**Hand-over after the visit to the state purchasing office for railway workshops and technical colleges**

They are short of welders and will tender for arc welding robots: a six-axis arm on a floor pedestal, complete with wire feeder, wire spool and torch. The framework covers 400 a year. Price is weighed against upkeep, so we aim for the middle of the market.

What they need:

- 6 kg at the tool flange, its centre up to 100 mm in front of the face and 80 mm off its axis.
- 1,650 mm reach, from the column's turning axis to the wrist centre.
- Axis speeds, from column to flange: 250, 250, 215, 365, 380 and 700°/s.
- Work stands all round the robot, on tables 700 to 900 mm high. The column must turn 180° each way.
- Return to a taught point within ±0.1 mm.
- A foot within 650 mm square. The complete station weighs at most 270 kg with a full spool. The bare arm stays under 200 kg, for their hoists.

What it must fit:

- Tools to ISO 9409-1-40-4-M6.
- Their four-roll feeder: about 5 kg, live at welding voltage, with two 11 mm foot holes 114 mm apart.
- 15 kg spools to ISO 544: bore 50.5 to 53 mm, width 100 to 103 mm, wire 1.2 mm.
- 200 V motor supplies from their cabinets. Arc current is 350 A at 60% duty.

Conditions and upkeep:

- Spatter, fume and grinding dust all day.
- Robot safety to ISO 10218-1. They insist on hard stops on the three main axes that hold at full speed and load.
- Their own fitters must be able to change a wrist in the bay without setting its axes again.
- As a public buyer they must be free to buy wearing parts from more than one source.

Processes and suppliers are ours to choose.

# The design

**What 6 kg at full stretch asks**

The worst static case is the arm held out level. With estimated masses, the shoulder carries 9.81 × (22.5 × 0.33 + 26 × 0.70 + 8 × 1.2 + 2 × 1.55 + 6 × 1.74) = about 480 N m. The terms are lower arm, elbow with feeder, forearm, wrist and payload. The same sum about the elbow gives about 140 N m. At the wrist, the payload's centre lies √(188² + 80²) = 204 mm from the bending axis, which makes 12 N m.

The column carries no weight moment, but it swings about 61 kg m². At 250°/s that is ½ × 61 × 4.36² = 580 J, and a stop has to absorb it.

**Where to bend 1,650 mm**

J2 stands 100 mm in front of J1. The remaining 1,550 mm splits into a 650 mm lower arm and a 900 mm forearm. Two equal links would fold closer, but they carry the 26 kg elbow 125 mm further out, which adds 32 N m at J2.

The lower arm runs up one side only. A yoke would support both sides, but it would stand in the forearm's way. The single arm lets J3 fold to 157° and leaves the J2 axis open for wiring.

The pedestal is 385 mm high and J2 lies 430 mm above it. The shoulder is thus at 815 mm, level with the work tables.

**Spool down, feeder up**

A full spool weighs 15.7 kg. On the elbow it would add 100 N m at J2, so it hangs on the pedestal. The feeder does ride on the elbow. From the pedestal it would have to push wire through more than 2 m of bending liner.

The feeder is live, so it stands on 12.7 mm of phenolic board with insulating bushes. The bracket's screw heads lie in blind pockets, under 4.2 mm of board.

**A full turn that still ends at a stop**

A fixed block and lug cannot allow 360°, because their own widths use up part of the circle. Here a lug on the turret swings a pivoted steel dog onto one of two urethane buffers, at 181.5° each way. I estimate 86 kN on the buffer, 70 mm from the pivot. At about 100 mm, the lug then sees 60 kN.

J2 has two buffers and J3 two pads. A full-speed blow at J2 is estimated at 100 kN, so the lower arm's flanks are 22 mm thick there. The pedestal post is a 177.8 mm square tube with a 6.35 mm wall. Such a crash may put 20 kN m on its foot, or 88 MPa.

J3 folds to 157°. Its pad meets the lug at 158.5° and has 3° to work in. The forearm's axis then still passes 650 × sin 18.5° = 206 mm from J2. A wrist cover's corner, turned inward by J4, takes 79 mm of that and the lifting eye's boss 118 mm, 197 mm in all. A fold to 163° would leave only 190 mm.

**Torque for each axis**

J1 to J3 use cycloidal reducers, whose own main bearings carry the links. J4 to J6 use strain wave units, which are small enough for the forearm. Torque is motor × ratio × 0.8 (0.7 from J4 on), or the reducer's rating if that is lower.

- J1: 5.7 N m × 116 × 0.8 = 529, held to 490 N m. The 1,225 N m peak gives 20 rad/s².
- J2: 7.6 × 121 × 0.8 = 735 N m, against 480.
- J3: 2.39 × 128 × 0.8 = 244 N m, against 140.
- J4: 0.64 × 80 × 0.7 = 36, held to 25 N m, against 12.
- J5: 0.32 × 80 × 0.7 = 18, held to 15 N m, against 12.
- J6: 0.32 × 50 × 0.7 = 11 N m, against 4.7.

Spur gears at J1 and J3 set the motors beside the axis and leave the centre hollow for wires. The J1 pair has 0.08 mm of backlash at an 82 mm radius. Through the 32.54 reduction, that is 0.05 mm at full reach.

The J4 unit has no output bearing. A 70 × 100 × 13 crossed roller bearing carries the forearm, and the reducer passes torque alone.

**A wrist that comes off whole**

Motors at the elbow with concentric shafts would keep weight back, but they would fill the hollow J4 and tie the wrist's setting to the elbow. I put both wrist motors in the fork, each with a belt along one side. Their 1.7 kg costs J3 only 11 N m. J6 is driven on through mitre gears on the J5 axis.

Four M6 screws, leaning 22°, join fork and forearm tube from outside. With those out, one cable tie cut and four plug pairs parted under the elbow's dome, the wrist leaves whole, with both its drives still in mesh.

The tube is 86 mm across with a 5 mm wall. Taking that section for the whole 720 mm out to the wrist centre, 8 kg sags 78 × 720³ / (3 × 70,000 × 1.05 × 10⁶) = 0.13 mm.

**Wires inside, torch cable outside**

Motor and encoder wires run inside the arm, except for a sleeved stretch outside the turret to the J1 and J2 motors. They are tied on both sides of each joint that they cross. At J1, 650 mm of loose wire takes ±180°, or 277° a metre. At J4, 497 mm takes ±270°, which is twice as hard on the wire; its life there has to be proven by a twisting test before release.

The 36 mm torch cable cannot pass J4's 16 mm bore. A wrist hollow enough for it would need far larger reducers. It loops outside from feeder to torch and limits the wrist's range in use. Welding cable, gas hose and control cable run outside too, in three block clamps.

**Castings for 400 a year**

Most links are closed, hollow shapes. Sand cores make them, and 400 a year would not repay die-casting tools. Castings carry at least 1.2° of draft and about 3 mm of stock on machined faces.

Base, turret flange and turret are ductile iron, as their mass lies close to J1. From the lower arm on it is A356-T6. In iron, the 12 kg lower arm casting would weigh over 31 kg and add about 60 N m at J2. Covers are cast too and close on 1 mm rubber gaskets.

Plates are laser-cut. Shafts, hubs and rings are turned. Motors, reducers, bearings, belts, shaft seals and buffers are bought.

**Assembly and service**

Pedestal and base come first, then the J1 reducer, dog, turret and J2. The elbow, forearm tube and wrist are each built on the bench. The arm harness goes in before the covers, and the welding equipment goes on last. Dowels are pressed into the J2 and J3 reducers on an anvil, so the main bearings never take the press force. Belt motors slide in slots, inward to fit the belt and outward to tension it.

**Check against the brief**

- **Payload and its offset:** met by calculation; the tightest axis is J5, about 13 of 15 N m with the wrist's own weight.
- **Reach:** met, 100 + 650 + 900 = 1,650 mm.
- **Speeds:** to be tested. The motors must turn at 4,590 rpm (J3) to 5,900 rpm (J6, with J5 moving), which their maker must confirm.
- **Full turn:** met by the arm, ±180°, but not yet by its hanging hoses, which bend too tightly there for steady work. With J2 fully forward, the lower arm meets the connector box when it faces the rear, and the elbow meets the spool when it faces the right rear, so the cell must bar those corners.
- **Table height:** met, shoulder at 815 mm. With the tool flange facing straight down, the wire ends 463 mm below the wrist centre. Over tables of 700 to 900 mm that centre stands at 1,163 to 1,363 mm, where it still reaches about 1,550 mm from J1.
- **±0.1 mm:** to be tested.
- **Foot:** met, 590 mm square, within 650 mm.
- **Masses:** met on estimates, 240 kg complete against 270 kg, and 150 kg bare against 200 kg. The shoulder's M12 thread takes a lifting eye rated for 340 kg.
- **Flange, feeder, spool and 200 V:** met, with four M6 threads on a 40 mm circle, two M10 bolts 114 mm apart, a 50 mm spindle whose cap takes spools 100 to 104 mm wide, and 200 V motors.
- **350 A at 60% duty:** to be tested. The torch is rated for 350 A, but the heating of torch and cables at that duty is not proven.
- **ISO 10218-1 and hard stops:** to be tested. After a J2 crash the lower arm may have taken a set and must be inspected. Its flanks have yet to be worked out for the 100 kN, and must be thickened if they yield. J3's blow has to be worked out as well, to show that the pad stops it within its 3°. At J3's folded end the fork clears the shoulder and the lifting eye's boss at every turn of J4, by 9 mm with the pad squeezed. With J2 more than about 35° forward, or about 20° when the arm faces the rear and its connectors, the folded arm can meet the turret, base or pedestal before J3's stop acts. A torch that J5 points inward meets the base even with J2 at 6°, from about 150° of J3. The controller must bar all these corners.
- **Dust and spatter:** to be tested.
- **Wrist change:** missed in part. The wrist comes off whole, but its encoders' back-up supply runs through the parted plugs, so their turn counts must be restored at the zero marks. A back-up cell on the wrist's side of the plugs must keep them; its place in the fork, and how it is kept from feeding the arm board's cell, have to be worked out. Each spare comes with its zero offsets, taken on the bench, which the fitters key in.
- **Open spares:** met for bearings, belts and the standard shaft seals. Missed for the J1 to J3 reducers, which come with their own seals and grease outlets; J3's also needs special windows in its back plate. Second sources for the J4 to J6 reducers, and for the torch's tips and nozzles, are to be confirmed. For J1 to J3 a second maker must build to the same drawing, with seals, outlets and windows alike.
- **Cost:** not costed. Parts and labour must be priced before we tender, to show whether it lands in the middle of the market.

The weakest spot is the hanging feeder hoses. At the ends of J1 to J3 they bend to an estimated 50 to 65 mm, where 120 mm is usual, and tighter still with J2 right back. Each cell should shorten them to its own ranges, but work all round needs J1's full turn. A guide must therefore hold them to 120 mm throughout; its place and the hose lengths have to be tried on the arm. The torch can also meet the fork beyond 110° of J5 when J6 is turned half round, so the controller holds J5 to 110° each way with a torch fitted.

The model that follows still lacks the hose guide and the wrist's cell. I will not release it without both, nor without a second maker for the J1 to J3 reducers.

design.py (build123d, millimetres) builds the pieces and their assembly, and ends with product, the parts list, where each made piece names the folder of its shop programs. Its other words: bodies: what moves as one, the first standing still; joins: how the copies of a body hold; joints: a tree, each at 0 in the pose drawn; holds_by: the pair that keeps a setting, or hand, or load; stops: copies that meet at the end of a range; couples: gears, screws, belts and cables; followers: pushed along until they touch; springs: their two ends; cables: drawn only; order: each copy with the way it comes from, and how far; show: about six seconds of the product at work; stands: false if it is held, hung or bolted down; mounted: what a wall, door or bench holds; pushed: stays until it is moved on; yearly: how many are made in a year; spec: the ratings, loads, sizes and flows of such a product; drives: what moves each axis; tools: tool points with their payload; harnesses: wires and cables with their ends, holds and runs, cut to length. Part 1 of 5:

FILE: design.py
"""Six-axis arc welding robot, 6 kg at 1650 mm, on its pedestal with wire feeder, spool and torch."""

import functools
import math
from bisect import bisect
from collections import defaultdict, namedtuple
from itertools import accumulate

from build123d import *


Bolts = namedtuple("Bolts", "points m length grip")  # places on the joint face, thread, screw length, thickness under the head
Gear = namedtuple("Gear", "module teeth width case", defaults=[0])  # case: depth of the hardened skin
Servo = namedtuple("Servo", "frame corner pilot spigot flange stator brake encoder shaft reach key")
Cycloid = namedtuple("Cycloid", "flange thick body below top carrier face bore sleeve")
Cover = namedtuple("Cover", "height edge wall boss sink")
Inlet = namedtuple("Inlet", "at cutout bolts")
Drain = namedtuple("Drain", "level radius angle")  # a reducer's grease passage: its height over the seat, and where it leaves
Mark = namedtuple("Mark", "plane angle radius depth")  # a slot that runs outward from the radius


def polar(radius, angle, about=(0, 0)):
    return about[0] + radius * math.cos(math.radians(angle)), about[1] + radius * math.sin(math.radians(angle))


def circle_of(pcd, count, start=0):
    return [polar(pcd / 2, start + 360 * k / count) for k in range(count)]


def grid_of(xs, ys):
    return [(x, y) for x in xs for y in ys]


def mirrored(points):
    """The points of a joint face, seen from its other side."""
    return [(x, -y) for x, y in points]


def facing(way, x=0, y=0, z=0):
    """A plane through x, y, z that looks along a named axis."""
    normal = Vector(*(float(way[1] == axis) for axis in "XYZ")) * (1 if way[0] == "+" else -1)
    return Plane((x, y, z), (0, 1, 0) if way[1] == "X" else (1, 0, 0), normal)


def belt_span(teeth, small, large):
    """Distance between the axes of two pulleys under a belt of so many teeth."""
    straight = (teeth - (small + large) / 2) * BELT_PITCH / 4
    return straight + math.sqrt(straight**2 - ((large - small) * BELT_PITCH / math.pi) ** 2 / 8)


# ---- Axes and pose
PEDESTAL = 385
J2_X, J2_Z = 100, 430
LOWER_ARM, FOREARM, FLANGE = 650, 900, 88
J2_POSE, J3_POSE, J5_POSE = 6, 78, 93  # forward from upright; folded down from straight; bent down from straight
J1_RANGE, J2_RANGE, J3_RANGE = (-180, 180), (-105, 145), (-150, 157)
OVERRUN = 1.5  # from the end of a range to its buffer
J2_STOPS, J3_STOPS = (J2_RANGE[0] - OVERRUN, J2_RANGE[1] + OVERRUN), (J3_RANGE[0] - OVERRUN, J3_RANGE[1] + OVERRUN)  # folded, the J3 pad has 3 degrees to work in before a wrist cover's corner can reach the lifting eye's boss

# ---- Shop standards: screws of the drives are class 12.9; all go in with thread locker, and bare joint faces with liquid gasket
PITCH = {3: 0.5, 4: 0.7, 5: 0.8, 6: 1, 8: 1.25, 10: 1.5, 12: 1.75, 16: 2}
TAP_DRILL = {3: 2.5, 4: 3.3, 5: 4.2, 6: 5, 8: 6.8, 10: 8.5, 12: 10.2, 16: 14}
CLEARANCE = {3: 3.4, 4: 4.5, 5: 5.5, 6: 6.6, 8: 9, 10: 11, 12: 13.5, 16: 18}
COUNTERBORE = {3: 6.5, 4: 8, 5: 10, 6: 11, 8: 15, 10: 18, 12: 20, 16: 34}
HEAD = {3: (5.5, 2.5), 4: (7, 3), 5: (8.5, 4), 6: (10, 5), 8: (13, 6), 10: (16, 8), 12: (18, 10), 16: (24, 14)}  # ISO 4762: head, key
BUTTON_HEAD = {4: (7.6, 2.5), 6: (10.5, 4), 8: (14, 5)}  # ISO 7380: head, key
HEXAGON = {10: (16, 6.4, 8.4), 16: (24, 10, 14.8)}  # ISO 4017 and 4032: flats, head, nut
WASHER = {8: (8.4, 16, 1.6), 10: (10.5, 20, 2), 16: (17, 30, 3)}  # ISO 7089
WASHER_SEAT = {8: 16.5, 10: 22}
FIT = 0.04  # play of a pilot in its register
PRESS = 0.01  # interference of a bearing ring
LEAD = 0.5  # lead-in chamfer
STOCK, DRAFT = 3, 1.2  # on the castings; those of A356 are heat-treated to T6
GASKET_SHEET, GASKET = 1, 0.8  # free and squeezed
DOWEL, DOWEL_LENGTH, PIN, PIN_LENGTH = 8, 20, 6, 10
MARK_WIDTH, MARK_LENGTH, MARK_DEEP = 25.4 * 3 / 16, 20, 0.8  # the two zero marks of an axis stand in line at 0 degrees
BUTTON, BUTTON_SEAT = Bolts([(0, 0)], 6, 8, 0), 12  # ISO 7380 screws that plug a thread
GREASE_WAY, GREASE_PORT, GREASE_PLUG, PLUG_SINK = TAP_DRILL[6], 7, Bolts([(0, 0)], 6, 6, 0), 2  # ISO 4026 screws close the grease outlets
ZERO_PLATE, ZERO_NOTCH = (9, 24, 1.52), 2
ZERO_BOLTS = Bolts(grid_of([ZERO_PLATE[0] / 2], (-7, 7)), 3, 8, ZERO_PLATE[2])
HOSE_CLAMP, HOSE_BORE = (50, 30, 36), 23  # DIN 3015, light series, size 3
HOSE_BOLTS = Bolts([(-16.5, 0), (16.5, 0)], 6, 45, HOSE_CLAMP[2])

# ---- Pedestal and spool
FLOOR_PLATE, FLOOR_THICK, ANCHOR_SQUARE = 590, 12.7, 490
POST, POST_WALL, POST_CORNER, POST_LENGTH = 177.8, 6.35, 16, 353.7
TOP_PLATE, TOP_THICK, VENT = 320, PEDESTAL - FLOOR_THICK - POST_LENGTH, 40
ANCHORS = grid_of(*[(-ANCHOR_SQUARE / 2, ANCHOR_SQUARE / 2)] * 2)
FOOT_BOLTS = Bolts(grid_of((-125, 125), (-125, 125)), 16, 40, 23)
SPOOL, SPOOL_WIDTH, SPOOL_BORE, SPOOL_CORE, SPOOL_CHEEK = 250, 100, 50.5, 150, 5  # ISO 544: bore 50.5 to 53, width 100 to 103
SPOOL_X, SPOOL_Y, SPOOL_Z = -130, -150, 272
HANGER_THICK, HANGER_WIDTH, HANGER_BEND, HANGER_ROOT, HANGER_TIP = 6.35, 70, 8, 40, -165
HANGER_BOLTS = Bolts(grid_of((-50, 20), (-18, 18)), 6, 16, HANGER_THICK)
SPINDLE_D, SPINDLE_NECK, SPINDLE_LENGTH, DRAG_WASHER, DRAG_SQUEEZE = 50, 42, 144, 6, 0.3
SPINDLE_BOLT = Bolts([(0, 0)], 12, 30, HANGER_THICK)
CAP_AT, CAP_FLOOR, CAP_PIN, CAP_PIN_HOLE = SPINDLE_NECK + SPOOL_WIDTH + DRAG_WASHER - DRAG_SQUEEZE, 6, [(15, 0)], (DOWEL + 2, 11)  # the cap floats on its screw, and a pin keeps it from turning
BRAKE_SPRING, BRAKE_WIRE, BRAKE_COILS, BRAKE_FREE, BRAKE_FITTED = 14, 1.4, 4, 24, 16  # 38 N, and 6 N more for each turn of the screw
CAP_FLOAT = 4  # until the cap meets the washer
CAP_HIGH = CAP_FLOOR + BRAKE_FITTED - CAP_FLOAT
CAP_BOLT = Bolts([(0, 0)], 8, 40, CAP_AT - SPINDLE_LENGTH + CAP_FLOOR + BRAKE_FITTED + WASHER[8][2])
CAP_THREAD = CAP_BOLT._replace(length=CAP_BOLT.length + 6)  # room to set the brake
CONDUIT_WIDTH, CONDUIT_ROOT, CONDUIT_SEAT = 30, -15, facing("-X", -280, SPOOL_Y - SPINDLE_NECK - SPOOL_WIDTH / 2, 170)
CONDUIT_FOOT, CONDUIT_BOLTS = facing("-Y", 0, -POST / 2, CONDUIT_SEAT.origin.Z), Bolts([(-62, 0), (-28, 0)], 6, 16, HANGER_THICK)
CONDUIT_FITTING, CONDUIT_THREAD = 24, Bolts([(0, 0)], 12, 14, 0)
FLOOR_CLAMP = facing("+Z", -255, 60, FLOOR_THICK).rotated((0, 0, 10))

# ---- Motors
MAIN_MOTOR = Servo(130, 18, 110, 5, 12, 120, 45, 30, 22, 45, 6)
ELBOW_MOTOR = Servo(80, 14, 70, 3, 8, 72, 33, 24, 11, 25, 4)
ROLL_MOTOR = Servo(60, 8, 50, 3, 7, 50, 30, 16, 11, 30, 4)
WRIST_MOTOR = Servo(60, 8, 50, 3, 7, 38, 20, 16, 8, 21, 0)
MAIN_MOTOR_BOLTS = Bolts(circle_of(145, 4, 45), 8, 25, MAIN_MOTOR.flange)
ELBOW_MOTOR_BOLTS = Bolts(circle_of(90, 4, 45), 5, 16, ELBOW_MOTOR.flange)
SMALL_MOTOR_BOLTS = Bolts(circle_of(70, 4, 45), 4, 12, 6)  # into the motor's tapped flange
ROLL_MOTOR_BOLTS = SMALL_MOTOR_BOLTS._replace(length=18, grip=ROLL_MOTOR.flange + SMALL_MOTOR_BOLTS.grip)  # through flange and bracket, into a nut plate
TENSION = (-1.5, 6)  # travel of a belt's motor in its slots: to tighten the belt, and to lift it over the flanges
KEY_LENGTH = {4: 16, 6: 28}  # DIN 6885
KEY_PROUD = {4: 1.5, 6: 2.5}
SOCKET_HEIGHT, SHAFT_FLAT = 7, 0.5
END_SCREWS = {MAIN_MOTOR: Bolts([(0, 0)], 6, 50, 40), ELBOW_MOTOR: Bolts([(0, 0)], 4, 10, 1.5)}  # hold the J2 input gear and the J3 pinion
PINION_SCREW, PINION_PROUD = END_SCREWS[ELBOW_MOTOR], 0.5  # the J3 pinion stands past its shaft's end, so that the end washer clamps it against the shoulder

# ---- Reducers and gears
J1_REDUCER = Cycloid(222, 14, 182, 45, 34, 160, 38, 72, 78)
J2_REDUCER = Cycloid(189, 22, 160, 12, 56, 140, 62, 38, 0)
J3_REDUCER = Cycloid(181, 16, 148, 11, 41, 130, 46, 56, -19)
J1_CASE_BOLTS = Bolts(circle_of(206, 16, 11.25), 8, 30, J1_REDUCER.thick)
J2_CASE_BOLTS = Bolts(circle_of(175, 16, 11.25), 8, 35, J2_REDUCER.thick)
J3_CASE_BOLTS = Bolts(circle_of(165, 12, 15), 6, 20, 9)
J1_OUTPUT_BOLTS = Bolts(circle_of(134, 9), 10, 40, 23)
J2_OUTPUT_BOLTS = Bolts(circle_of(96, 12), 10, 35, 16)
J3_OUTPUT_BOLTS = Bolts(circle_of(102, 8), 8, 30, 14)
J2_DOWEL, J3_PIN = [polar(60, 15)], [polar(51, 22.5)]
PIN_PLAY = (0.02, 1)  # of these pins in the lower arm's slots, across and along
MAIN_SEAL = (6, 7)  # section of the lip seals between case and carrier
J1_WHEEL_BOLTS = Bolts(circle_of(60, 6), 5, 16, 7)
J3_WHEEL_BOLTS = Bolts(circle_of(45, 6), 4, 12, 3.5)
J4_PULLEY_BOLTS = Bolts(circle_of(27.5, 6), 3, 8, 4)
J1_TUBE_BOLTS = Bolts(circle_of(84, 4, 45), 4, 10, 3)
J3_TUBE_BOLTS = Bolts(circle_of(66, 4, 45), 4, 10, 3)
J1_WHEEL, J1_PINION = Gear(2, 82, 18), Gear(2, 23, 20)
GEAR_CASE, GEAR_HRC = 0.3, 60  # the J3 pair is carburised, and its seats are ground afterwards
J3_WHEEL, J3_PINION = Gear(1, 84, 10, GEAR_CASE), Gear(1, 24, 20 + PINION_PROUD, GEAR_CASE)
BACKLASH, HARD_BACKLASH = 0.02, 0.04  # of the module, on each gear; one that is hardened grows in the quench
J1_CENTRES, J3_CENTRES = (a.module * (a.teeth + b.teeth) / 2 for a, b in ((J1_WHEEL, J1_PINION), (J3_WHEEL, J3_PINION)))
J1_RATIO, J2_RATIO, J3_RATIO, J4_RATIO, J5_RATIO, J6_RATIO = 32.54, 121, 36.57, 50, 80, 50
J1_TUBE, J3_TUBE, J4_TUBE = (46, 40, 157), (30, 24, 85), (19, 16, 76)  # outside, bore, length from the flange
J1_LINER, J3_LINER, LINER_PROUD, LINER_PRESS = 36, 21, 6, 0.08  # bores of the acetal liners, which stand out of both ends of their tubes
LINER_BEAD, BEAD_LAND, BEAD_RAMP, BEAD_PLAY, TUBE_EASE = 0.3, 2, 1.5, 0.3, 1  # a bead on the liner snaps out behind the eased mouth of its tube
TUBE_FLANGE, TUBE_PLAY, TUBE_NOSE = 3, 0.2, (1.35, 3.5)  # the nose leads into a seal, to DIN 3760
J1_PINION_HUB = (40, 40)  # diameter, length over all
PILOT_DEPTH = 3
J1_PLUGS, J2_PLUGS, J3_PLUGS = (Bolts(points, 6, 8, 0) for points in ([(-76, -22), (46, 70)], [(0, -74), (0, 74)], [(10, -38), (10, 38)]))  # on the motor's side: grease in, and air out at the first filling
J1_DRAIN, J2_DRAIN, J3_DRAIN = Drain(-32, 90, 0), Drain(53, 60, -15), Drain(37, 51, 202.5)  # old grease leaves on the far side: by the case of J1, by the carriers of J2 and J3
ROLL_FLANGE, ROLL_BODY, ROLL_BELOW, ROLL_OUTPUT, ROLL_FACE, ROLL_INPUT, ROLL_END, ROLL_BORE = 90, 74, 25.5, 62, 19, 34, 31.5, 21  # hollow strain wave unit 20
J4_CASE_BOLTS = Bolts(circle_of(84, 12), 3, 16, 8)
J4_OUTPUT_BOLTS = Bolts(circle_of(46, 8), 4, 25, 16)  # they carry the torque alone
J4_PIN, J4_PIN_LENGTH, J4_PIN_AT = 3, 26, [polar(16.5, 22.5)]
FLAT_FLANGE, FLAT_THICK, FLAT_PILOT, FLAT_BELOW, FLAT_OUTPUT, FLAT_FACE, FLAT_REGISTER = 80, 10, 50, 6, 54, 14, 1.5  # flat strain wave unit 17
J5_CASE_BOLTS = Bolts(circle_of(68, 8, 22.5), 3, 16, 9.5)
J6_CASE_BOLTS = Bolts(circle_of(68, 8), 3, 16, FLAT_THICK)
FLAT_CIRCLE, FLAT_PIN = circle_of(38, 12, 15), 20
FLAT_THREADS = FLAT_CIRCLE[1:-1]
J5_OUTPUT_BOLTS = Bolts([FLAT_CIRCLE[k] for k in (0, 1, 4, 5, 6, 7, 10, 11)], 4, 12, 6)
J6_OUTPUT_BOLTS = Bolts([FLAT_CIRCLE[k] for k in (2, 3, 5, 6, 8, 9)], 4, 12, 6)
BELT_PITCH, BELT_WIDTH, BELT_CORD, BELT_GROOVE, BELT_Y, PULLEY_WIDTH = 3, 6, 0.38, 2.1, 52.5, 9
J4_BELT, J5_BELT, J6_BELT = (75, 30, 48), (136, 24, 24), (204, 24, 24)  # teeth of belt, motor pulley, driven pulley
J4_CENTRES, J4_BELT_WIDTH, J4_PULLEY_WIDTH, J4_PULLEY_REGISTER, J4_PULLEY_HUB = belt_span(*J4_BELT), 9, 12, 5, (22, 10.5)
MITRE, MITRE_BACK, MITRE_HUB = Gear(1, 20, 4.5), 22, 17
WRIST_SHAFT, JOURNAL, COLLAR = 8, 10, 12.5
BEARINGS = {"6800": (10, 19, 5), "6900": (10, 22, 6), "6000": (10, 26, 8), "6810": (50, 65, 7), "6814": (70, 90, 10), "7013": (70, 100, 13)}
WAVE_WASHER = (20, 25.5, 0.3, 1)  # bore, outside, strip, fitted height
J3_SEAL, J4_SEAL = (J3_TUBE[0], 40, 7), (80, 100, 10)  # DIN 3760
SEAL_TRACK = (BEARINGS["7013"][0], J4_SEAL[0], 25)

# ---- Base: z = 0 under its feet
BASE_TOP, FOOT_HIGH, FOOT_THICK, FOOT_REACH = 146, 24, 20, 157
FOOT_PINS = grid_of((-98, 98), (-143, 143))  # a dowel and a diamond pin across a diagonal locate the base
BASE_ROWS = [(18, 128, 174), (48, 121, 146), (80, 118, 127), (114, 116, 118), (BASE_TOP + STOCK, 115, 115)]  # height, radius between the feet, toward a foot
BASE_ROOM = [(8, 120, 150), (48, 112, 134), (85, 109, 116), (122, 107, 107)]
BOX_BACK, BOX_WIDTH, BOX_TOP, BOX_WALL, BOX_WINDOW = -240, 210, 142, 8, (164, 98)
BOX_RIM, BOX_RIM_PROUD = 20, 3  # a raised band behind and under each side
BOX_ROOM = (9, 120)  # floor and ceiling; the thick roof carries the J1 stop
PANEL, PANEL_THICK = (196, 126), 3.04
PANEL_SEAT = facing("-X", BOX_BACK, 0, 69)
PANEL_BOLTS = Bolts(grid_of((-90, 0, 90), (-56, 56)), 5, 12, PANEL_THICK + GASKET)
INLETS = {name: Inlet((x, 0), (35, cutout), Bolts(grid_of((-16, 16), (-holes / 2, holes / 2)), 4, 8, 5)) for name, x, cutout, holes in (("Inlet", -55, 86, 103), ("Signal inlet", 58, 52, 70))}  # bulkhead housings of sizes 16B and 6B
BOARD, BOARD_CORNER, BOARD_THICK, STANDOFF = (66, 86), 3, 1.6, 8
CELL_HOLDER, CELL_HOLDER_HOLES = (22, -26), [(16, -23.25), (28, 23.23)]
BOARD_BOLTS = Bolts(grid_of((-28, 28), (-38, 38)), 3, 6, BOARD_THICK)
BASE_TIE, TURRET_TIE, TIE_SEAT = facing("+Z", -70, 23, 28), facing("+Z", -80, 16, 272), 32
EARTH, EARTH_BOLT = facing("+Z", -70, -23, 28), Bolts([(0, 0)], 6, 10, 1.7)  # clamps ring terminal and lock washer
LOCK_WASHER = (6.4, 11, 0.7)  # DIN 6798 A, without its teeth
BASE_PORT = facing("+X", BASE_ROWS[3][1], 0, BASE_TOP + J1_DRAIN.level)
DRAIN_PIPE, DRAIN_THREAD = (12, BASE_PORT.origin.X - J1_DRAIN.radius), Bolts([(0, 0)], 10, 8, 0)  # diameter and length, from the J1 reducer through the wall

# ---- J1 stop: a lug on the turret swings a dog behind the axis onto one of two buffers, so that J1 passes 180 degrees each way.
# The buffers stand between pivot and nose, and one takes the stretched arm's 580 J in 17 mm: 86 kN on it, 60 kN on the lug, 26 kN on the pivot.
J1_LUG, J1_LUG_WIDTH = 128, 24
LUG_CENTRE = J1_LUG - J1_LUG_WIDTH / 2  # of its round end
DOG_SEAT, DOG_THICK, DOG_HUB, DOG_LENGTH, DOG_TAPER = facing("+Z", -216, 0, 153.5), 44, 20, 120, 4
DOG_STEP = (100, 16.5)  # reach and height of the relief that clears the reducer's screws
DOG_SCREW, DOG_SHOULDER, DOG_HEAD, DOG_THREAD = 20, 55, (30, 14), Bolts([(0, 0)], 16, 22, 0)  # ISO 7379
DOG_SINK = DOG_SHOULDER - DOG_THICK - 0.3
LUG_AT_STOP = polar(LUG_CENTRE, 180 - OVERRUN, (-DOG_SEAT.origin.X, 0))  # seen from the pivot
DOG_SWING = math.degrees(math.atan2(*LUG_AT_STOP[::-1]) + math.asin((J1_LUG_WIDTH / 2 + DOG_HUB) / math.hypot(*LUG_AT_STOP))) - DOG_TAPER
J1_BUFFER, J2_BUFFER = (50, 40, 10), (50, 15, 10)  # diameter, height, stud
BUFFER_STUD = Bolts([(0, 0)], J1_BUFFER[2], J1_BUFFER[2], 0)
PLINTH, PLINTH_X, PLINTH_TOP = (116, 202, 10), -181, 147
EAR, EAR_AT, EAR_BACK, EAR_THICK, EAR_TOP, EAR_FLOOR = (-46, 32), 70, 100, 28, 202, 149  # an ear's ends from its buffer, and the buffer's reach from the pivot
EARS = [Plane(DOG_SEAT.location * Rot(0, 0, side * (DOG_SWING - DOG_TAPER)) * facing(way, EAR_AT, side * (DOG_HUB + J1_BUFFER[1]), DOG_THICK / 2).location) for way, side in (("-Y", 1), ("+Y", -1))]

# ---- Turret
J1_FACE = BASE_TOP + J1_REDUCER.face
NECK, DISC, LOBE = 186, 238, 72
DISC_UNDER, DISC_JOINT, DISC_TOP, GEAR_ROOM, GEAR_ROOF = 200, 218, 256, 176, 243
J1_PLUG_SEAT = facing("+Z", z=DISC_TOP - STOCK)
J1_MOTOR_ANGLE = 110
J1_MOTOR_AT = polar(J1_CENTRES, J1_MOTOR_ANGLE)
J1_MOTOR_SEAT = facing("+Z", *J1_MOTOR_AT, 268)
J1_PAD, J1_PAD_EDGE = MAIN_MOTOR.frame + 10, MAIN_MOTOR.frame / 2 + 0.5
PINION_HOLE, TUBE_SOCKET, J2_MOTOR_BOSS = 58, 23, 172  # the socket takes the J1 cable tube and the end of its liner
TURRET_BOLTS = Bolts([polar(105, a) for a in (-27, -50, -70, -135, -158, 178, 136, 84, 58)], 10, 50, 34)
TURRET_DOWELS = [polar(105, a) for a in (15, -105)]
RING, RING_FOOT, RING_WALL, RING_DEEP, RING_SHALLOW = 216, ((83, 270), 52), 11, 72, 20
J2_SEAT, J2_MOTOR_SEAT = facing("-Y", J2_X, -15, J2_Z), facing("+Y", J2_X, 22, J2_Z)
TUNNEL_AT, TUNNEL, TUNNEL_BORE, TUNNEL_ROOF = (-12, 288), 92, 56, 299
TUNNEL_END = facing("-Y", TUNNEL_AT[0], -152, TUNNEL_AT[1])
TUNNEL_ANCHOR, TUNNEL_OUTLET, OUTLET = facing("-X", -58, -42, 288), facing("-X", -58, -88, 288), 28
GROMMET_BORE = 10  # closes on the sleeve of the J1 and J2 leads
STRIKE, STRIKE_SLOPE = (70.6, -100, 130), 10.5  # where the lower arm's flanks meet the J2 buffers, whose seats are square to them
STRIKE_PAD, STRIKE_WALL, STRIKE_TAPER = 80, 22, 70  # a pad inside each flank, which runs out into the walls and the hub
ARM_FLANKS = [facing(way, side * STRIKE[0], *STRIKE[1:]).rotated((0, -side * STRIKE_SLOPE, 0)) for way, side in (("-X", -1), ("+X", 1))]
BUFFER_SEATS = [-Plane(Pos(J2_X, 0, J2_Z) * Rot(0, stop, 0) * flank.offset(J2_BUFFER[1]).location) for flank, stop in zip(ARM_FLANKS, J2_STOPS)]
EYE_SEAT, EYE_BOSS, EYE_BOLT = facing("+Z", J2_X, 2, J2_Z + RING / 2 + 7), 38, Bolts([(0, 0)], 12, 21, 0)  # DIN 580 eye bolt: the bare arm hangs level with J2 at 26 and J3 at 157 degrees
SHOULDER_PLATE = 6.35
SHOULDER_ENDS, SHOULDER_BOW = ((TUNNEL_AT, 56), ((J2_X, J2_Z), 68)), (330, 260)
SHOULDER_COVER = Cover(36, 13, 4.5, 8.5, 10)
SHOULDER_PLATE_BOLTS = Bolts([polar(35.5, a) for a in (-90, -20, 22, 165)], 5, 16, SHOULDER_PLATE)
SHOULDER_BOLTS = Bolts([polar(47, a, TUNNEL_AT) for a in (135, 225, 315)] + [polar(58, a, (J2_X, J2_Z)) for a in (-25, 60, 145)] + [(106, 328)], 5, 20, 14)
SHOULDER_PORT, SHOULDER_TIE = 84, (62, 340)

# ---- Lower arm: origin on J2, z toward J3
ARM_ROWS = [(0, -146, -52, 100), (60, -145, -54, 88), (140, -141, -58, 69), (240, -140, -62, 59), (340, -153, -73, 56), (430, -177, -91, 57), (510, -194, -107, 64), (580, -196, -111, 74), (LOWER_ARM, -193, -111, 80)]  # height, outer face, inner face, half width
ARM_FULL, ARM_WALL = 6, 7
HUB, HUB_INNER, HUB_OUTER, HUB_ROOM, HUB_PORT = 216, -17, -150, 198, 120
HUB_SEAL = (123, 135, 3)  # bore, outside, free thickness
J2_FACE = J2_SEAT.origin.Y - J2_REDUCER.face
J3_SEAT = facing("-Y", 0, -54, 0)
J3_FACE = J3_SEAT.origin.Y - J3_REDUCER.face
ARM_HEAD, HEAD_INNER, HEAD_ROOM, HEAD_PORT, HEAD_LEAN, HEAD_WEB_HOLE = 168, -74, 153, 124, 15, 80
HEAD_SEAT = facing("-Y", 0, -171, LOWER_ARM).rotated((-HEAD_LEAN, 0, 0))
ROUND_COVER_D, ROUND_COVER = 160, Cover(14, 8, 4, 9, 10)
ROUND_COVER_BOLTS = Bolts(circle_of(141, 5, 90), 5, 16, 8)
ARM_ANCHORS = [facing("-Y", 0, -142, 180), facing("-Y", 0, -187, 450)]
ANCHOR_PLATE, ANCHOR_SEAT, ANCHOR_POST, ANCHOR_REACH = (48, 20, 3.42), (62, 30, 10), 14, 32
ANCHOR_BOLTS = Bolts([(-16, 0), (16, 0)], 4, 10, ANCHOR_PLATE[2])
POST_BOLT = Bolts([(0, 0)], 4, 12, ANCHOR_PLATE[2])  # the posts are tied to the harness on the bench and drawn up to their plates
CREST, CREST_THREAD = facing("-Y", 0, -143, LOWER_ARM + 91), Bolts([(-12, 0), (12, 0)], 5, 10, 0)  # lug with threads for accessories
CREST_WIDTHS, CREST_STEPS = (42, 24), ((-112, 99), (-80, 92))  # where a step ends, and its height over J3
STOP_LUG, STOP_LUG_Y, STOP_LUG_REACH, STOP_LUG_FLOOR = (20, -37), (-116, -77), 131, -105
ARM_CLAMP, CLAMP_BOSS = facing("+Y", 0, -53, 260).rotated((0, 45, 0)), 58  # leads the hoses under the feeder's swing and past the hub
TIE_THICK, TIE_WIDTH, TIE_HEIGHT, TIE_OFFSET, TIE_HEEL = 1.52, 14, 28, 12, 5
TIE_BOLT = Bolts([(0, 0)], 5, 8, TIE_THICK)

# ---- Elbow: origin on J3, x along the forearm
ELBOW_SIDE, ELBOW_RIM, BULKHEAD, GEAR_FLOOR = -71, 100, -12, -25
ELBOW_LINE = [(93, -105), (110, 35), (107, ELBOW_RIM + 6)]  # radius, y
ELBOW_ROOM = 202
NOSE, NOSE_END, NOSE_D, NOSE_SLOPE, NOSE_WALL, NOSE_REGISTER = 156, 187, 148, 0.25, 30, 108
NOSE_FACE, J4_BEARING_SEAT, J4_SEAT = facing("+X", NOSE), facing("+X", 151), facing("+X", 138)
J4_BEARING_DEEP = NOSE - J4_BEARING_SEAT.origin.X
NOSE_GAP = 0.3  # left open under the nose ring and filled by liquid gasket, so that its screws, at 4 N m, clamp the bearing's outer ring with 64 kN
NOSE_BOLTS = Bolts([polar(59, 180 + side * a) for side in (-1, 1) for a in (22, 42, 53, 64, 85, 110, 138, 165)], 5, 35, 25)
NOSE_BOSS, NOSE_PLUG = 135, Bolts([(-84, 0)], 8, 10, 0)
SIDE_FACING, SIDE_PAD, SIDE_PAD_X, REAR_PAD, REAR_PAD_X = 268, (52, 100, 16), 102, 118, -50
SIDE_THREADS, SIDE_PLUG = Bolts(grid_of([92], (-37, 37)) + grid_of([-97], (-20, 20)), 8, 10, 0), BUTTON._replace(points=[(115, -36)])  # the threads take stops that narrow the range
DOME_LINE, DOME_WALL = [(107, -STOCK), (103, 14), (89, 29), (52, 41), (0, 45)], 4.5
DOME_BOLTS = Bolts([polar(96, a) for a in (-143, -90, -35, 35, 90, 143)], 5, 16, 8)
J3_MOTOR_SEAT = facing("+Y", -J3_CENTRES, BULKHEAD)
J3_MOTOR_THREAD, J3_MOTOR_DRILL = 9.2, 10.4  # depths of its screws' holes, which stay blind over the grease room
J4_MOTOR_SEAT = facing("+X", 84, J4_CENTRES)
BRACKET_FOOT, BRACKET_AT, BRACKET_RUN = (40, 86), 70, 14  # the foot slides so far along its seat, as the pulley enters the belt
NUT_PLATE, NUT_PLATE_BORE = 4.76, 36
BRACKET_BOLTS = Bolts(grid_of((62, 77), (-36.5, 36.5)), 5, 16, 8)
BRACKET_TIE, ELBOW_TIE = facing("-X", J4_MOTOR_SEAT.origin.X, 7, -22), facing("+Y", 24, BULKHEAD, 63)
RIB_TOP, RIB_WIDTH, RIB_X, RIB_Y = 115, 20, (-25, 74), (-51, 27)
STOP_BLOCK, STOP_HIGH, STOP_ANGLE, J3_BUFFER = (96, 130), 32, 9.5, (28, 26, 10)  # the block's flanks point to the J3 axis
STOP_BOLTS, STOP_DOWELS = Bolts(grid_of((111, 123), (-10, 10)), 6, 40, 26), [(104, 0), (122, 0)]
STOP_SEATS = [Plane(Rot(0, 0, side * STOP_ANGLE) * facing(way, sum(STOP_BLOCK) / 2, 0, 18).location) for way, side in (("+Y", 1), ("-Y", -1))]

# ---- Forearm
HUB_GAP, HUB_COLLAR = 0.5, (77, 4)  # the root's screws draw bearing and seal track against the hub's collar
J4_FACE = J4_SEAT.origin.X + ROLL_FACE
TUBE_START, TUBE_END, TUBE, TUBE_ROOT, TUBE_WALL, TUBE_MOUTH = J4_FACE + J4_OUTPUT_BOLTS.grip + HUB_GAP, 505, 86, 102, 5, 54
ROOT_LENGTH, ROOT_WALL, ROOT_WAY = J4_BEARING_SEAT.origin.X + BEARINGS["7013"][2] + SEAL_TRACK[2] - TUBE_START, 22, 7.5
ROOT_BOLTS = Bolts(circle_of(50, 8, 22.5), 6, 25, 10)
TUBE_BOLT, TUBE_BOLT_AT, TUBE_BOLT_LEAN = Bolts([(0, 0)], 6, 20, 8), 33, 22  # four lean in from outside the tube, so that the wrist comes off whole
TUBE_BOLT_AXES = [Rot(0, 0, turn) * Pos(TUBE_BOLT_AT, 0) * Rot(0, 180 - TUBE_BOLT_LEAN, 0) for turn in range(45, 360, 90)]
TUBE_PIN, FORK_FLANGE, FORK_SEAT = [(34, 0)], 13, 76
FORK_POST = Bolts([(0, 30.5)], 4, 16, 8)
TUBE_PAD, TUBE_PAD_SIZE, TUBE_PLUG = Plane((-56, 0, ROOT_LENGTH), (0, 0, 1), (-1, 0, 0)), (27, 30), BUTTON._replace(points=[(18, 6)])  # port for the leak test
NECK_ROWS = [(TUBE_END - 7, 43, 43, 2), (530, 44, 44, 2.1), (570, 49, 46, 3), (615, 52, 48, 4.5)]  # x, half width, half height, fullness
FORK_HIGH, FORK_SIDE, FORK_BACK, FORK_CROTCH, FORK_GAP = 98, 54, 609, 748, 42
CROTCH_FACE, CROTCH_WALL = facing("+X", 781), 10
FORK_PORT, BAY, BAY_FLOOR, MOTOR_WEB, LEFT_CHEEK, RIGHT_CHEEK = 46, 76, 47, 36, 34, -31.5
J5_MOTOR_X, J6_MOTOR_X = FOREARM - belt_span(*J5_BELT), FOREARM - belt_span(*J6_BELT)
WRIST_COVER = Cover(10, 4, 3.5, 10, 13)
WRIST_COVER_BOLTS = Bolts(grid_of([FOREARM - 45 - 62 * k for k in range(4)], (-43.5, 43.5)) + [polar(43.5, a, (FORK_BACK, 0)) for a in (-95, 95, 180)] + [polar(43.5, a, (FOREARM, 0)) for a in (0, -66, 66)], 4, 12, 5.5)

# ---- Wrist: origin at the wrist centre, J6 along -z
DRUM, DRUM_RIGHT, DRUM_ROOM, RING_TOP = 94, -29, 48, 51
J5_FACE = LEFT_CHEEK - FLAT_FACE
J6_SEAT = facing("-Z", 0, 0, -62)
TRUNNION_SEAT, TRUNNION_FLANGE = facing("-Y", 0, -26), 64
TRUNNION_BOLTS = Bolts(circle_of(58, 6), 3, 10, 4)
TRUNNION_IN, TRUNNION_SHOULDER, TRUNNION_OUT, TRUNNION_JOURNAL = -4, 8, 20, 30
SLEEVE_LENGTH, SLEEVE_COLLAR = TRUNNION_OUT - TRUNNION_SHOULDER, (52, 2)  # the support bearing stays on this sleeve, which three M4 jack out of the fork
SLEEVE_BOLTS, SLEEVE_JACKS = Bolts(circle_of(40, 3), 3, 16, 9), Bolts(circle_of(40, 3, 60), 4, SLEEVE_LENGTH, 0)
J6_BEARING_AT = 26
DRUM_PORT, DRUM_PLUGS = facing("+X", DRUM / 2 - 2.5), BUTTON._replace(points=[(-8.5, 0), (8.5, 0)])  # grease for the mitre gears
WRIST_NECK, WRIST_NECK_LENGTH = 76, 9
NECK_PORT, NECK_PLUG, NECK_PLUG_SEAT = facing("+X", FLAT_FLANGE / 2 - 2, 0, -44), Bolts([(0, 0)], 4, 5, 0), 9  # vents the room between the J6 shaft's bearings
TOOL_FLANGE, TOOL_BORE, TOOL_PIN_AT, FLANGE_COLLAR = 50, 25, (FLAT_PIN, 0), 60  # ISO 9409-1-40-4-M6
TOOL_BOLTS = Bolts(circle_of(40, 4, 45), 6, 12, 5)
FLANGE_THICK, FLANGE_SINK = FLANGE + J6_SEAT.origin.Z - FLAT_FACE, 7.5

# ---- Zero marks: those of J3 and J4 face the notch of a zero plate
BASE_MARK, LUG_MARK = Mark(facing("+Z", z=BASE_TOP), 0, BASE_ROWS[-1][1] - 2, 8), Mark(facing("-Z", z=J1_FACE - PILOT_DEPTH), 0, J1_LUG - 2.5, 12)
RING_MARK, HUB_MARK = Mark(J2_SEAT, 0, RING / 2 - 2, 10), Mark(facing("+Y", y=HUB_INNER), 0, HUB / 2 - 2, 10)
CREST_MARK = Mark(facing("+Y", 0, CREST_STEPS[1][0], LOWER_ARM), -90, CREST_STEPS[1][1] - MARK_DEEP, 25)
NOSE_MARK = Mark(facing("+Z", z=NOSE_END - NOSE), 180, 56, MARK_DEEP)
CHEEK_MARK, DRUM_MARK = Mark(facing("-Y", FOREARM, -FORK_SIDE), 90, FORK_HIGH / 2 - 2, FORK_SIDE + RIGHT_CHEEK + 1), Mark(facing("-Y", y=DRUM_RIGHT), 0, DRUM / 2 - 2, 10)
WRIST_MARK, FLANGE_MARK = Mark(J6_SEAT, -90, WRIST_NECK / 2 - MARK_DEEP, 8), Mark(facing("+Z", z=4), -90, FLANGE_COLLAR / 2 - 4, MARK_DEEP)

# ---- Welding equipment
MOUNT, MOUNT_THICK, SENSOR_LENGTH = 70, 12, 62
SENSOR_BOLTS = Bolts(circle_of(58, 4), 5, 20, 10)
SENSOR_FACE = facing("-Z", 0, 0, -FLANGE - MOUNT_THICK - SENSOR_LENGTH)
HOLDER_BOLTS = Bolts([(-11, 0), (5, 0)], 8, 25, 12)
HOLDER_ANGLE, NECK_ANGLE, CLAMP_AT = 20, 25, (140, 0, -220)
HOLDER = Pos(CLAMP_AT) * Rot(0, HOLDER_ANGLE, 0)  # origin in the clamp, z up the torch
HOLDER_WIDTH, HOLDER_HIGH, LAP = 32, 26, (-90, -50)
LAP_BOLTS = Bolts([(-79, 0), (-60, 0)], 8, 20, 8 + WASHER[8][2])
LAP_GROOVES, LAP_GROOVE = (-47, -39), 1
TORCH_KEY = 4  # clocks the torch in its clamp
CLAMP_WIDTH, CLAMP_HIGH, CLAMP_DEEP, CLAMP_GAP, CLAMP_SINK = 66, 40, 28, 1, 9
CLAMP_BOLTS = Bolts(grid_of((-27, 27), (-11, 11)), 5, 20, 10)
TORCH, TORCH_TOP, TORCH_NECK, TORCH_KNEE, TORCH_BEND, STICK_OUT = 42, 125, 25, 172, 100, 8
TORCH_REACH = (HOLDER * Pos(0, 0, -TORCH_KNEE)).position.X / math.sin(math.radians(HOLDER_ANGLE + NECK_ANGLE))  # from the knee to the wire's end, on the J6 axis
SPACER, SPACER_HOLES = (119, 19.05, 12.7), [(x - sum(RIB_X) / 2, 0) for x in RIB_X]
SHELF_X, SHELF_Y, SHELF_THICK, INSULATOR, FEEDER_FOOT = (-70, 110), (-66, 94), 6.35, 12.7, 3
SHELF_Z = RIB_TOP + SPACER[2]
FEEDER_Z = SHELF_Z + SHELF_THICK + INSULATOR
SHELF_BOLTS = Bolts(grid_of(RIB_X, RIB_Y), 8, 35, SPACER[2] + SHELF_THICK)
FEEDER_BOLTS = Bolts([(-28, -19), (86, -19)], 10, 40, SHELF_THICK + INSULATOR + FEEDER_FOOT)  # 114 apart; heads down, as the feeder overhangs them
BUSH_HOLE, BUSH_FLANGE, BUSH_LENGTH, HEAD_POCKET = 14, (30, 3), 18, 8.5  # bushes and blind pockets keep the live feeder off the bracket and its screws
FEEDER_CASE = ((-115, 70), (-20, 88), (210, 282))
FEEDER_CASE_BOLTS = Bolts(grid_of((14, 58), (228, 268)), 4, 8, 2)
FEEDER_DRIVE_BOLTS = Bolts([(-85, 238), (-15, 238)], 5, 40, 32)
FEEDER_FRAME = ((-58, 68), (-3, 86), (FEEDER_Z + FEEDER_FOOT, 210))
FEEDER_DRIVE, ROLL_ROOM = ((-168, 0), (-52, -20), (175, 250)), ((-152, -34), (-52, -26), (175, 231))
WIRE_Y, WIRE_Z, PLUG_X, PLUG = -43, 198, (100, 220), 42
CONTROL_SOCKET, GAS_INLET = (facing("-X", FEEDER_CASE[0][0] - 14, y, 232) for y in (55, 10))
WIRE_INLET, POWER_SOCKET = facing("-X", FEEDER_DRIVE[0][0] - 16, WIRE_Y, WIRE_Z), facing("-X", -135, -5, 180)
FEEDER_CLAMP, SHELF_TAB = facing("-Z", -140, 64, SHELF_Z).rotated((0, 0, -45)), (112, 60, 6, (-114, 64))
WIRE, ROLL_GEAR, FEED_GEAR, FEED_ROLL, ROLL_PIN, GEARS_Y = 1.2, Gear(1, 30, 4), Gear(1, 34, 4), 30, 10, -34
FEED_PINION, ARM_ENDS = (-88, WIRE_Z - FEED_ROLL / 2), (-22, 12)  # a pressure arm's pivot and knob, from its roll
FEED_ROLLS = grid_of([FEED_PINION[0] + side * (ROLL_GEAR.teeth + FEED_GEAR.teeth) / 2 for side in (-1, 1)], (FEED_PINION[1], FEED_PINION[1] + FEED_ROLL))


# ---- Features
UP = (Align.CENTER, Align.CENTER, Align.MIN)
CUT, KEEP = Mode.SUBTRACT, Mode.INTERSECT
CENTRE = [(0, 0)]


def block(xs, ys, zs, mode=Mode.ADD):
    with Locations((min(xs), min(ys), min(zs))):
        Box(*(abs(b - a) for a, b in (xs, ys, zs)), align=Align.MIN, mode=mode)


def stub(plane, d, height, points=CENTRE, taper=0, mode=Mode.ADD):
    """Round bosses that stand on the plane."""
    with Locations(*(plane.location * Pos(*p) for p in points)):
        if taper:
            Cone(d / 2, d / 2 - height * math.tan(math.radians(taper)), height, align=UP, mode=mode)
        else:
            Cylinder(d / 2, height, align=UP, mode=mode)


def bore(plane, d, depth, points=CENTRE, lead=0):
    """Holes that go down from the plane, with a lead-in if one is given."""
    stub(plane.offset(-depth), d, depth, points, mode=CUT)
    if lead:
        stub(plane.offset(-lead), d, lead, points, -45, CUT)


def reamed(plane, d, depth, points):
    bore(plane, d, depth, points)
    bore(plane, d - 0.2, depth + 2, points)


def mark_line(mark):
    return [polar(mark.radius + MARK_WIDTH / 2 + run, mark.angle) for run in (MARK_LENGTH, 0)]


def slotted(plane, line, width, depth):
    raised(plane, pod([(at, width / 2) for at in line]), -depth, mode=CUT)


def marked(mark):
    slotted(mark.plane, mark_line(mark), MARK_WIDTH, mark.depth)


def thread_depth(bolts):
    return math.ceil(bolts.length - bolts.grip + 1.6 * PITCH[bolts.m])


def tapped(plane, bolts, through=0):
    """The threads under a joint face."""
    bore(plane, bolts.m, through or thread_depth(bolts), bolts.points)
    if not through:
        bore(plane, TAP_DRILL[bolts.m], thread_depth(bolts) + 2 * PITCH[bolts.m], bolts.points)


def cleared(plane, bolts, sink=0, d=0):
    """The clearance holes above a joint face, counterbored by sink."""
    stub(plane, CLEARANCE[bolts.m], bolts.grip, bolts.points, mode=CUT)
    if sink:
        stub(plane.offset(bolts.grip), d or COUNTERBORE[bolts.m], sink, bolts.points, mode=CUT)


def broken(profile):
    """The corners (radius, height) of a section; a third number chamfers that corner."""
    points = []
    for before, (r, z, *edge), after in zip(profile[-1:] + profile[:-1], profile, profile[1:] + profile[:1]):
        for other in (before, after) if edge else ():
            share = edge[0] / math.dist((r, z), other[:2])
            points.append((r + (other[0] - r) * share, z + (other[1] - z) * share))
        points += [] if edge else [(r, z)]
    return points


def turned(profile, plane=Plane.XY, mode=Mode.ADD):
    with BuildSketch(Plane(plane.origin, plane.x_dir, -plane.y_dir)) as section:
        with BuildLine():
            Polyline(*broken(profile), close=True)
        make_face()
    revolve(section.sketch, Axis(plane.origin, plane.z_dir), mode=mode)


def raised(plane, outline, height, taper=0, mode=Mode.ADD):
    """An outline laid on the plane and drawn up along it, or down if the height is negative."""
    face = plane * outline
    face = face if face.normal_at().dot(plane.z_dir) * height > 0 else -face
    extrude(face, abs(height), taper=taper, mode=mode)


def faced(plane):
    """Takes off all that stands above the plane."""
    split(bisect_by=plane, keep=Keep.BOTTOM)


def drafted(pull, across, low, high, mode=KEEP):
    """Two faces along the pull, at low and high on the parting plane, that lean by the draft."""
    u, v = facing("+" + across).z_dir, facing("+" + pull).z_dir
    far, reach = 200, u.cross(v) * 1000
    lean = far * math.tan(math.radians(DRAFT)) * (1 if mode == KEEP else -1)
    corners = [(low, 0), (low + lean, far), (high - lean, far), (high, 0), (high - lean, -far), (low + lean, -far)]
    add(Solid.extrude(Face(Wire.make_polygon([u * a + v * b - reach for a, b in corners])), reach * 2), mode=mode)


def blend(builder, radius, among=Select.ALL):
    """Fillets the inside corners: all, or those that the last feature has made."""
    part, corners = builder.part, []
    for edge in builder.edges(among):
        normals = [face.normal_at(edge @ 0.47) for face in part.faces() if edge in face.edges()]
        if len(normals) == 2 and normals[0].dot(normals[1]) < 0.97 and part.is_inside(edge @ 0.47 + (normals[0] - normals[1]).normalized() * 0.3):
            corners.append(edge)
    fillet(corners, radius)


def oblong(width, height, radius, at=(0, 0)):
    with BuildSketch() as outline:
        with Locations(at):
            RectangleRounded(width, height, radius)
    return outline.face()


def pod(ends, inset=0, bow=None):
    """Two circles (centre, radius) joined by tangents, or by a full and a hollow arc of the radii bow."""
    (a, ra), (b, rb) = ((Vector(*centre), radius - inset) for centre, radius in ends)
    span, along = (b - a).length, (b - a).normalized()
    sides = []
    for hand, radius in zip((-1, 1), (bow[0] - inset, -bow[1] - inset) if bow else (0, 0)):
        if radius:
            opening = math.acos((span**2 + (radius - ra) ** 2 - (radius - rb) ** 2) / (2 * span * abs(radius - ra)))
            centre = a + along.rotate(Axis.Z, math.degrees(opening)) * abs(radius - ra)
            sides.append([centre + (p - centre).normalized() * abs(radius) for p in (a, (a + b) / 2, b)])
        else:
            out = along.rotate(Axis.Z, hand * math.degrees(math.acos((ra - rb) / span)))
            sides.append([a + out * ra, b + out * rb])
    with BuildSketch() as outline:
        with BuildLine():
            for points in (sides[0], (sides[0][-1], b + along * rb, sides[1][-1]), sides[1][::-1], (sides[1][0], a - along * ra, sides[0][0])):
                (ThreePointArc if len(points) == 3 else Line)(*points)
        make_face()
    return outline.face()


def stadium(x0, x1, width, y=0):
    return pod((((x0, y), width / 2), ((x1, y), width / 2)))

def section(x, y0, y1, half, n):
    """The outline across X at x: y0 to y1 wide and half to each side of the parting, with draft. n: 2 an ellipse, 6 nearly square."""
    y, wide, edges = (y0 + y1) / 2, (y1 - y0) / 2, []
    lean = math.tan(math.radians(DRAFT)) * half * min(n - 2, 1.5)
    for high in (half, -half):
        turns = [k * math.pi / 400 for k in range(401)]
        rise = [abs(math.sin(t)) ** (2 / n) if 0 < k < 400 else 0 for k, t in enumerate(turns)]
        fine = [Vector(x, y + (wide - lean * r) * math.copysign(abs(math.cos(t)) ** (2 / n), math.cos(t)), high * r) for t, r in zip(turns, rise)]
        run = [0, *accumulate((b - a).length for a, b in zip(fine, fine[1:]))]
        spots = [(bisect(run, s := run[-1] * k / 16) - 1, s) for k in range(1, 16)]
        points = [fine[0], *(fine[i] + (fine[i + 1] - fine[i]) * ((s - run[i]) / (run[i + 1] - run[i])) for i, s in spots), fine[-1]]
        ways = [Vector(0, -lean, way * high).normalized() * (run[-1] / 16) for way in (1, -1)]
        edges.append(Edge.make_spline(points, ways, parameters=list(range(17)), scale=False))
    return Face(Wire(edges))


def flowing(rows, plane=Plane.XY, count=16):
    """A smooth body through rows (x, y0, y1, half, n), lofted at even steps on curves that never overshoot them."""
    rates = [[(v - u) / (b[0] - a[0]) for u, v in zip(a, b)] for a, b in zip(rows, rows[1:])]
    slopes = [rates[0], *([2 * p * q / (p + q) if p * q > 0 else 0 for p, q in zip(a, b)] for a, b in zip(rates, rates[1:])), rates[-1]]
    faces = []
    for i in range(count):
        x = rows[0][0] + (rows[-1][0] - rows[0][0]) * i / (count - 1)
        k = min(bisect([row[0] for row in rows], x), len(rows) - 1) - 1
        h = rows[k + 1][0] - rows[k][0]
        t = (x - rows[k][0]) / h
        row = [(1 + 2 * t) * (1 - t) ** 2 * a + t * (1 - t) ** 2 * h * p + t * t * (3 - 2 * t) * b + t * t * (t - 1) * h * q for a, b, p, q in zip(rows[k], rows[k + 1], slopes[k], slopes[k + 1])]
        faces.append(plane * section(*row))
    loft(faces)


def backlash(gear):
    return HARD_BACKLASH if gear.case else BACKLASH


def involute(gear, radius):
    """Half the angle that a tooth of 20 degrees covers at this radius."""
    pressure = math.radians(20)
    here = math.acos(min(gear.module * gear.teeth / 2 * math.cos(pressure) / radius, 1))
    return math.degrees((math.pi / 2 - backlash(gear)) / gear.teeth + math.tan(pressure) - pressure - math.tan(here) + here)


def tip_radius(gear):
    return gear.module * (gear.teeth / 2 + 1)


def toothed(gear):
    """Cuts the gaps of a spur gear that stands on z = 0, with a tooth on +x."""
    radii = [tip_radius(gear) + gear.module * step for step in (-2.25, -1.6, -1, -0.45, 0.1)]
    flank = [polar(r, 180 / gear.teeth - involute(gear, r)) for r in radii]
    other = [(x, -y) for x, y in flank]
    with BuildSketch() as gap:
        with BuildLine():
            Spline(*other)
            Line(other[-1], flank[-1])
            Spline(*flank[::-1])
            Line(flank[0], other[0])
        make_face()
    extrude([Rot(0, 0, (k + 0.5) * 360 / gear.teeth) * gap.face() for k in range(gear.teeth)], gear.width, dir=(0, 0, 1), mode=CUT)


def key_outline(size):
    return stadium((size - KEY_LENGTH[size]) / 2, (KEY_LENGTH[size] - size) / 2, size)


def keyway_depth(motor):
    return motor.shaft / 2 + KEY_PROUD[motor.key] + 0.3


def keywayed(motor, zs):
    block((0, keyway_depth(motor)), (-motor.key / 2, motor.key / 2), zs, CUT)


def flatted(zs, mode=CUT):
    """The flat of a wrist shaft, or what fills it in a hub."""
    block((WRIST_SHAFT / 2 - SHAFT_FLAT, WRIST_SHAFT / 2 + 1), (-4, 4), zs, mode)


def folded(points, thick, bend, width):
    """A strip with one bend: three points of its outer face in XZ, turning left."""
    a, corner, b = (Vector(*p) for p in points)
    u, v = (a - corner).normalized() * thick, (b - corner).normalized() * thick
    with BuildSketch(Plane.XZ) as strip:
        with BuildLine():
            FilletPolyline(a, corner, b, radius=bend + thick)
            Line(b, b + u)
            FilletPolyline(b + u, corner + u + v, a + v, radius=bend)
            Line(a + v, a)
        make_face()
    extrude(strip.sketch, width / 2, both=True)


# ---- Pedestal and spool holder
def make_floor_plate():
    with BuildPart() as plate:
        raised(Plane.XY, oblong(FLOOR_PLATE, FLOOR_PLATE, 25), FLOOR_THICK)
        stub(Plane.XY, CLEARANCE[16], FLOOR_THICK, ANCHORS, mode=CUT)
        stub(Plane.XY, VENT, FLOOR_THICK, mode=CUT)  # vents the post
        tapped(FLOOR_CLAMP, HOSE_BOLTS, FLOOR_THICK)
    return plate.part


POST_SIDE = Plane(Pos(0, 0, -FLOOR_THICK) * CONDUIT_FOOT.location)


def make_post():
    with BuildPart() as post:
        raised(Plane.XY, oblong(POST, POST, POST_CORNER), POST_LENGTH)
        raised(Plane.XY, oblong(POST - 2 * POST_WALL, POST - 2 * POST_WALL, POST_CORNER - POST_WALL), POST_LENGTH, mode=CUT)
        tapped(facing("-X", -POST / 2, 0, SPOOL_Z - FLOOR_THICK), HANGER_BOLTS, POST_WALL)
        tapped(POST_SIDE, CONDUIT_BOLTS, POST_WALL)
    return post.part


def make_top_plate():
    with BuildPart() as plate:
        raised(Plane.XY, oblong(TOP_PLATE, TOP_PLATE, 15), TOP_THICK)
        tapped(Plane.XY.offset(TOP_THICK), FOOT_BOLTS, TOP_THICK)
        bore(Plane.XY.offset(TOP_THICK), DOWEL, DOWEL_LENGTH / 2, FOOT_PINS[::3])
    return plate.part


HANGER_LINE = [(SPOOL_Y - HANGER_ROOT, 0), (0, 0), (0, -POST / 2 - HANGER_TIP)]


def make_spool_hanger():
    """Its long leg lies on z = 0, against the post; the short leg stands at x = 0."""
    with BuildPart() as hanger:
        folded(HANGER_LINE, HANGER_THICK, HANGER_BEND, HANGER_WIDTH)
        cleared(Plane((SPOOL_Y, 0, 0), (-1, 0, 0), (0, 0, 1)), HANGER_BOLTS)
        cleared(facing("-X", 0, 0, -POST / 2 - SPOOL_X), SPINDLE_BOLT)
    return hanger.part


CONDUIT_EYE = facing("+X", 0, 0, -POST / 2 - CONDUIT_SEAT.origin.Y)
CONDUIT_LINE = [(CONDUIT_SEAT.origin.X - CONDUIT_ROOT, 0), (0, 0), (0, CONDUIT_EYE.origin.Z + CONDUIT_WIDTH / 2)]


def make_conduit_bracket():
    """Holds the mouth of the wire conduit in line with the spool; it lies as the hanger does."""
    with BuildPart() as bracket:
        folded(CONDUIT_LINE, HANGER_THICK, HANGER_BEND, CONDUIT_WIDTH)
        cleared(Plane((CONDUIT_SEAT.origin.X, 0, 0), (-1, 0, 0), (0, 0, 1)), CONDUIT_BOLTS)
        tapped(CONDUIT_EYE, CONDUIT_THREAD, HANGER_THICK)
    return bracket.part


SPINDLE_PROFILE = [(0, 0), (20, 0, 1), (20, SPINDLE_NECK - 8), (31, SPINDLE_NECK - 8, 1), (31, SPINDLE_NECK, LEAD), (SPINDLE_D / 2, SPINDLE_NECK), (SPINDLE_D / 2, SPINDLE_LENGTH - 8), (SPINDLE_D / 2 - 3, SPINDLE_LENGTH), (0, SPINDLE_LENGTH)]
CAP_PROFILE = [(CLEARANCE[8] / 2, 0), (37, 0, LEAD), (37, 8, 2), (24, 8), (22, CAP_HIGH, 2), (BRAKE_SPRING / 2 + 0.25, CAP_HIGH), (BRAKE_SPRING / 2 + 0.25, CAP_FLOOR), (CLEARANCE[8] / 2, CAP_FLOOR)]


def make_spool_spindle():
    with BuildPart() as spindle:
        turned(SPINDLE_PROFILE)
        tapped(facing("-Z"), SPINDLE_BOLT)
        tapped(Plane.XY.offset(SPINDLE_LENGTH), CAP_THREAD)
        bore(Plane.XY.offset(SPINDLE_LENGTH), DOWEL, DOWEL_LENGTH / 2, CAP_PIN)
    return spindle.part


def make_spool_cap():
    with BuildPart() as cap:
        turned(CAP_PROFILE)
        bore(facing("-Z"), *CAP_PIN_HOLE, CAP_PIN)
    return cap.part


def make_brake_spring():
    with BuildPart() as spring:
        stub(Plane.XY, BRAKE_SPRING, BRAKE_FITTED)
        stub(Plane.XY, BRAKE_SPRING - 2 * BRAKE_WIRE, BRAKE_FITTED, mode=CUT)
    return spring.part


def make_drag_washer():
    """Glued to the sprung cap, it keeps the spool from running on"""
    with BuildPart() as washer:
        stub(Plane.XY, 72, DRAG_WASHER)
        stub(Plane.XY, SPINDLE_D + 3, DRAG_WASHER, mode=CUT)
    return washer.part


# ---- Base
def flared(rows):
    """A barrel that flares toward four feet."""
    faces = []
    for z, between, toward in rows:
        points = [(*polar(between + (toward - between) * math.sin(math.radians(2 * a)) ** 6, a), z) for a in (k * 7.5 for k in range(24, 72))]
        faces.append(Face(Wire([Edge.make_spline(points, periodic=True, parameters=list(range(49)))])))
    loft(faces)


def ear_plan(ear, height):
    """A level plane with x along the ear's face and y toward the dog."""
    return Plane((ear.origin.X, ear.origin.Y, height), ear.z_dir.cross(Vector(0, 0, 1)), (0, 0, 1))


def ear_outline(ear):
    """A wedge from the buffer's seat, with its stock, to the edge of the roof."""
    ends = [ear.from_local_coords((x, 0, STOCK)) for x in sorted(EAR, reverse=ear.origin.Y < 0)]
    corners = [(p.X, p.Y) for p in ends] + [(p.X, math.copysign(EAR_BACK, p.Y)) for p in ends[::-1]]
    with BuildSketch() as outline:
        Polygon(*corners, align=None)
        fillet(outline.vertices(), 5)
    return outline.face()


@functools.cache
def base_casting():
    under = Plane.XY.offset(-STOCK)
    with BuildPart() as casting:
        with BuildSketch(under) as feet:
            corner = [(134, 62), (FOOT_REACH, 100), (FOOT_REACH, FOOT_REACH), (100, FOOT_REACH), (62, 134)]
            Polygon(*(Vector(*p).rotate(Axis.Z, turn) for turn in (0, 90, 180, 270) for p in corner), align=None)
            fillet(feet.vertices(), 28)
        extrude(amount=STOCK + FOOT_HIGH, taper=3)
        flared(BASE_ROWS)
        raised(under, oblong(180, BOX_WIDTH, 10, (BOX_BACK - 4.5 + 90, 0)), STOCK + BOX_TOP, DRAFT)  # connector box
        blend(casting, 6)
        for length, height in ((180, BOX_RIM), (BOX_RIM + 4.5, BOX_TOP)):
            raised(under, oblong(length, BOX_WIDTH + 2 * BOX_RIM_PROUD, 5, (BOX_BACK - 4.5 + length / 2, 0)), STOCK + height, DRAFT)
        roof = Plane.XY.offset(BOX_TOP)
        raised(roof, oblong(*PLINTH, (PLINTH_X, 0)), PLINTH_TOP - BOX_TOP, 3)
        stub(roof, 2 * DOG_HUB + 4, DOG_SEAT.origin.Z + STOCK - BOX_TOP, [(DOG_SEAT.origin.X, 0)], 2)
        for ear in EARS:
            raised(roof, ear_outline(ear), EAR_TOP - BOX_TOP, DRAFT)
    return casting.part


@functools.cache
def base_core():
    with BuildPart() as core:
        flared(BASE_ROOM)
        stub(Plane.XY.offset(BASE_ROOM[-1][0]), J1_REDUCER.body - 2 * STOCK, 55, taper=DRAFT)
        raised(PANEL_SEAT.offset(-15), oblong(BOX_WIDTH - 2 * BOX_WALL - 6, BOX_ROOM[1] - BOX_ROOM[0], 10, (0, PANEL_SEAT.origin.Z - sum(BOX_ROOM) / 2)), -175)
        raised(PANEL_SEAT.offset(-15), oblong(*BOX_WINDOW, 8), 45)
        for seat in (BASE_TIE, EARTH):
            stub(seat.offset(-22), 26, 22 + STOCK, taper=5, mode=CUT)
    return core.part


def make_base():
    top = Plane.XY.offset(BASE_TOP)
    with BuildPart() as base:
        add(base_casting())
        add(base_core(), mode=CUT)
        for plane in (facing("-Z"), PANEL_SEAT):
            faced(plane)
        stub(top, DISC, 2 * STOCK, mode=CUT)
        bore(top, J1_REDUCER.body + FIT, BASE_TOP - BASE_ROOM[-1][0] + 1, lead=1)
        tapped(top, J1_CASE_BOLTS)
        cleared(Plane.XY, FOOT_BOLTS._replace(grip=FOOT_THICK), 30)
        stub(Plane.XY, DOWEL + 0.02, FOOT_HIGH + 1, FOOT_PINS, mode=CUT)
        tapped(PANEL_SEAT, PANEL_BOLTS)
        for seat, bolt in ((BASE_TIE, TIE_BOLT), (EARTH, EARTH_BOLT)):
            stub(seat, TIE_SEAT, 2 * STOCK, mode=CUT)
            tapped(seat, bolt)
        stub(DOG_SEAT, 2 * DOG_HUB + 6, STOCK, mode=CUT)
        bore(DOG_SEAT, DOG_SCREW, DOG_SINK)
        tapped(DOG_SEAT.offset(-DOG_SINK), DOG_THREAD, DOG_THREAD.length + 2)
        for ear in EARS:
            raised(ear_plan(ear, EAR_FLOOR), oblong(10 - 2 * EAR[0], 2 * STOCK, 1, (0, STOCK)), EAR_TOP - EAR_FLOOR, mode=CUT)
            tapped(ear, BUFFER_STUD, EAR_THICK)
        bore(BASE_PORT.offset(1), CLEARANCE[DRAIN_PIPE[0]], 12)
        marked(BASE_MARK)
    return base.part
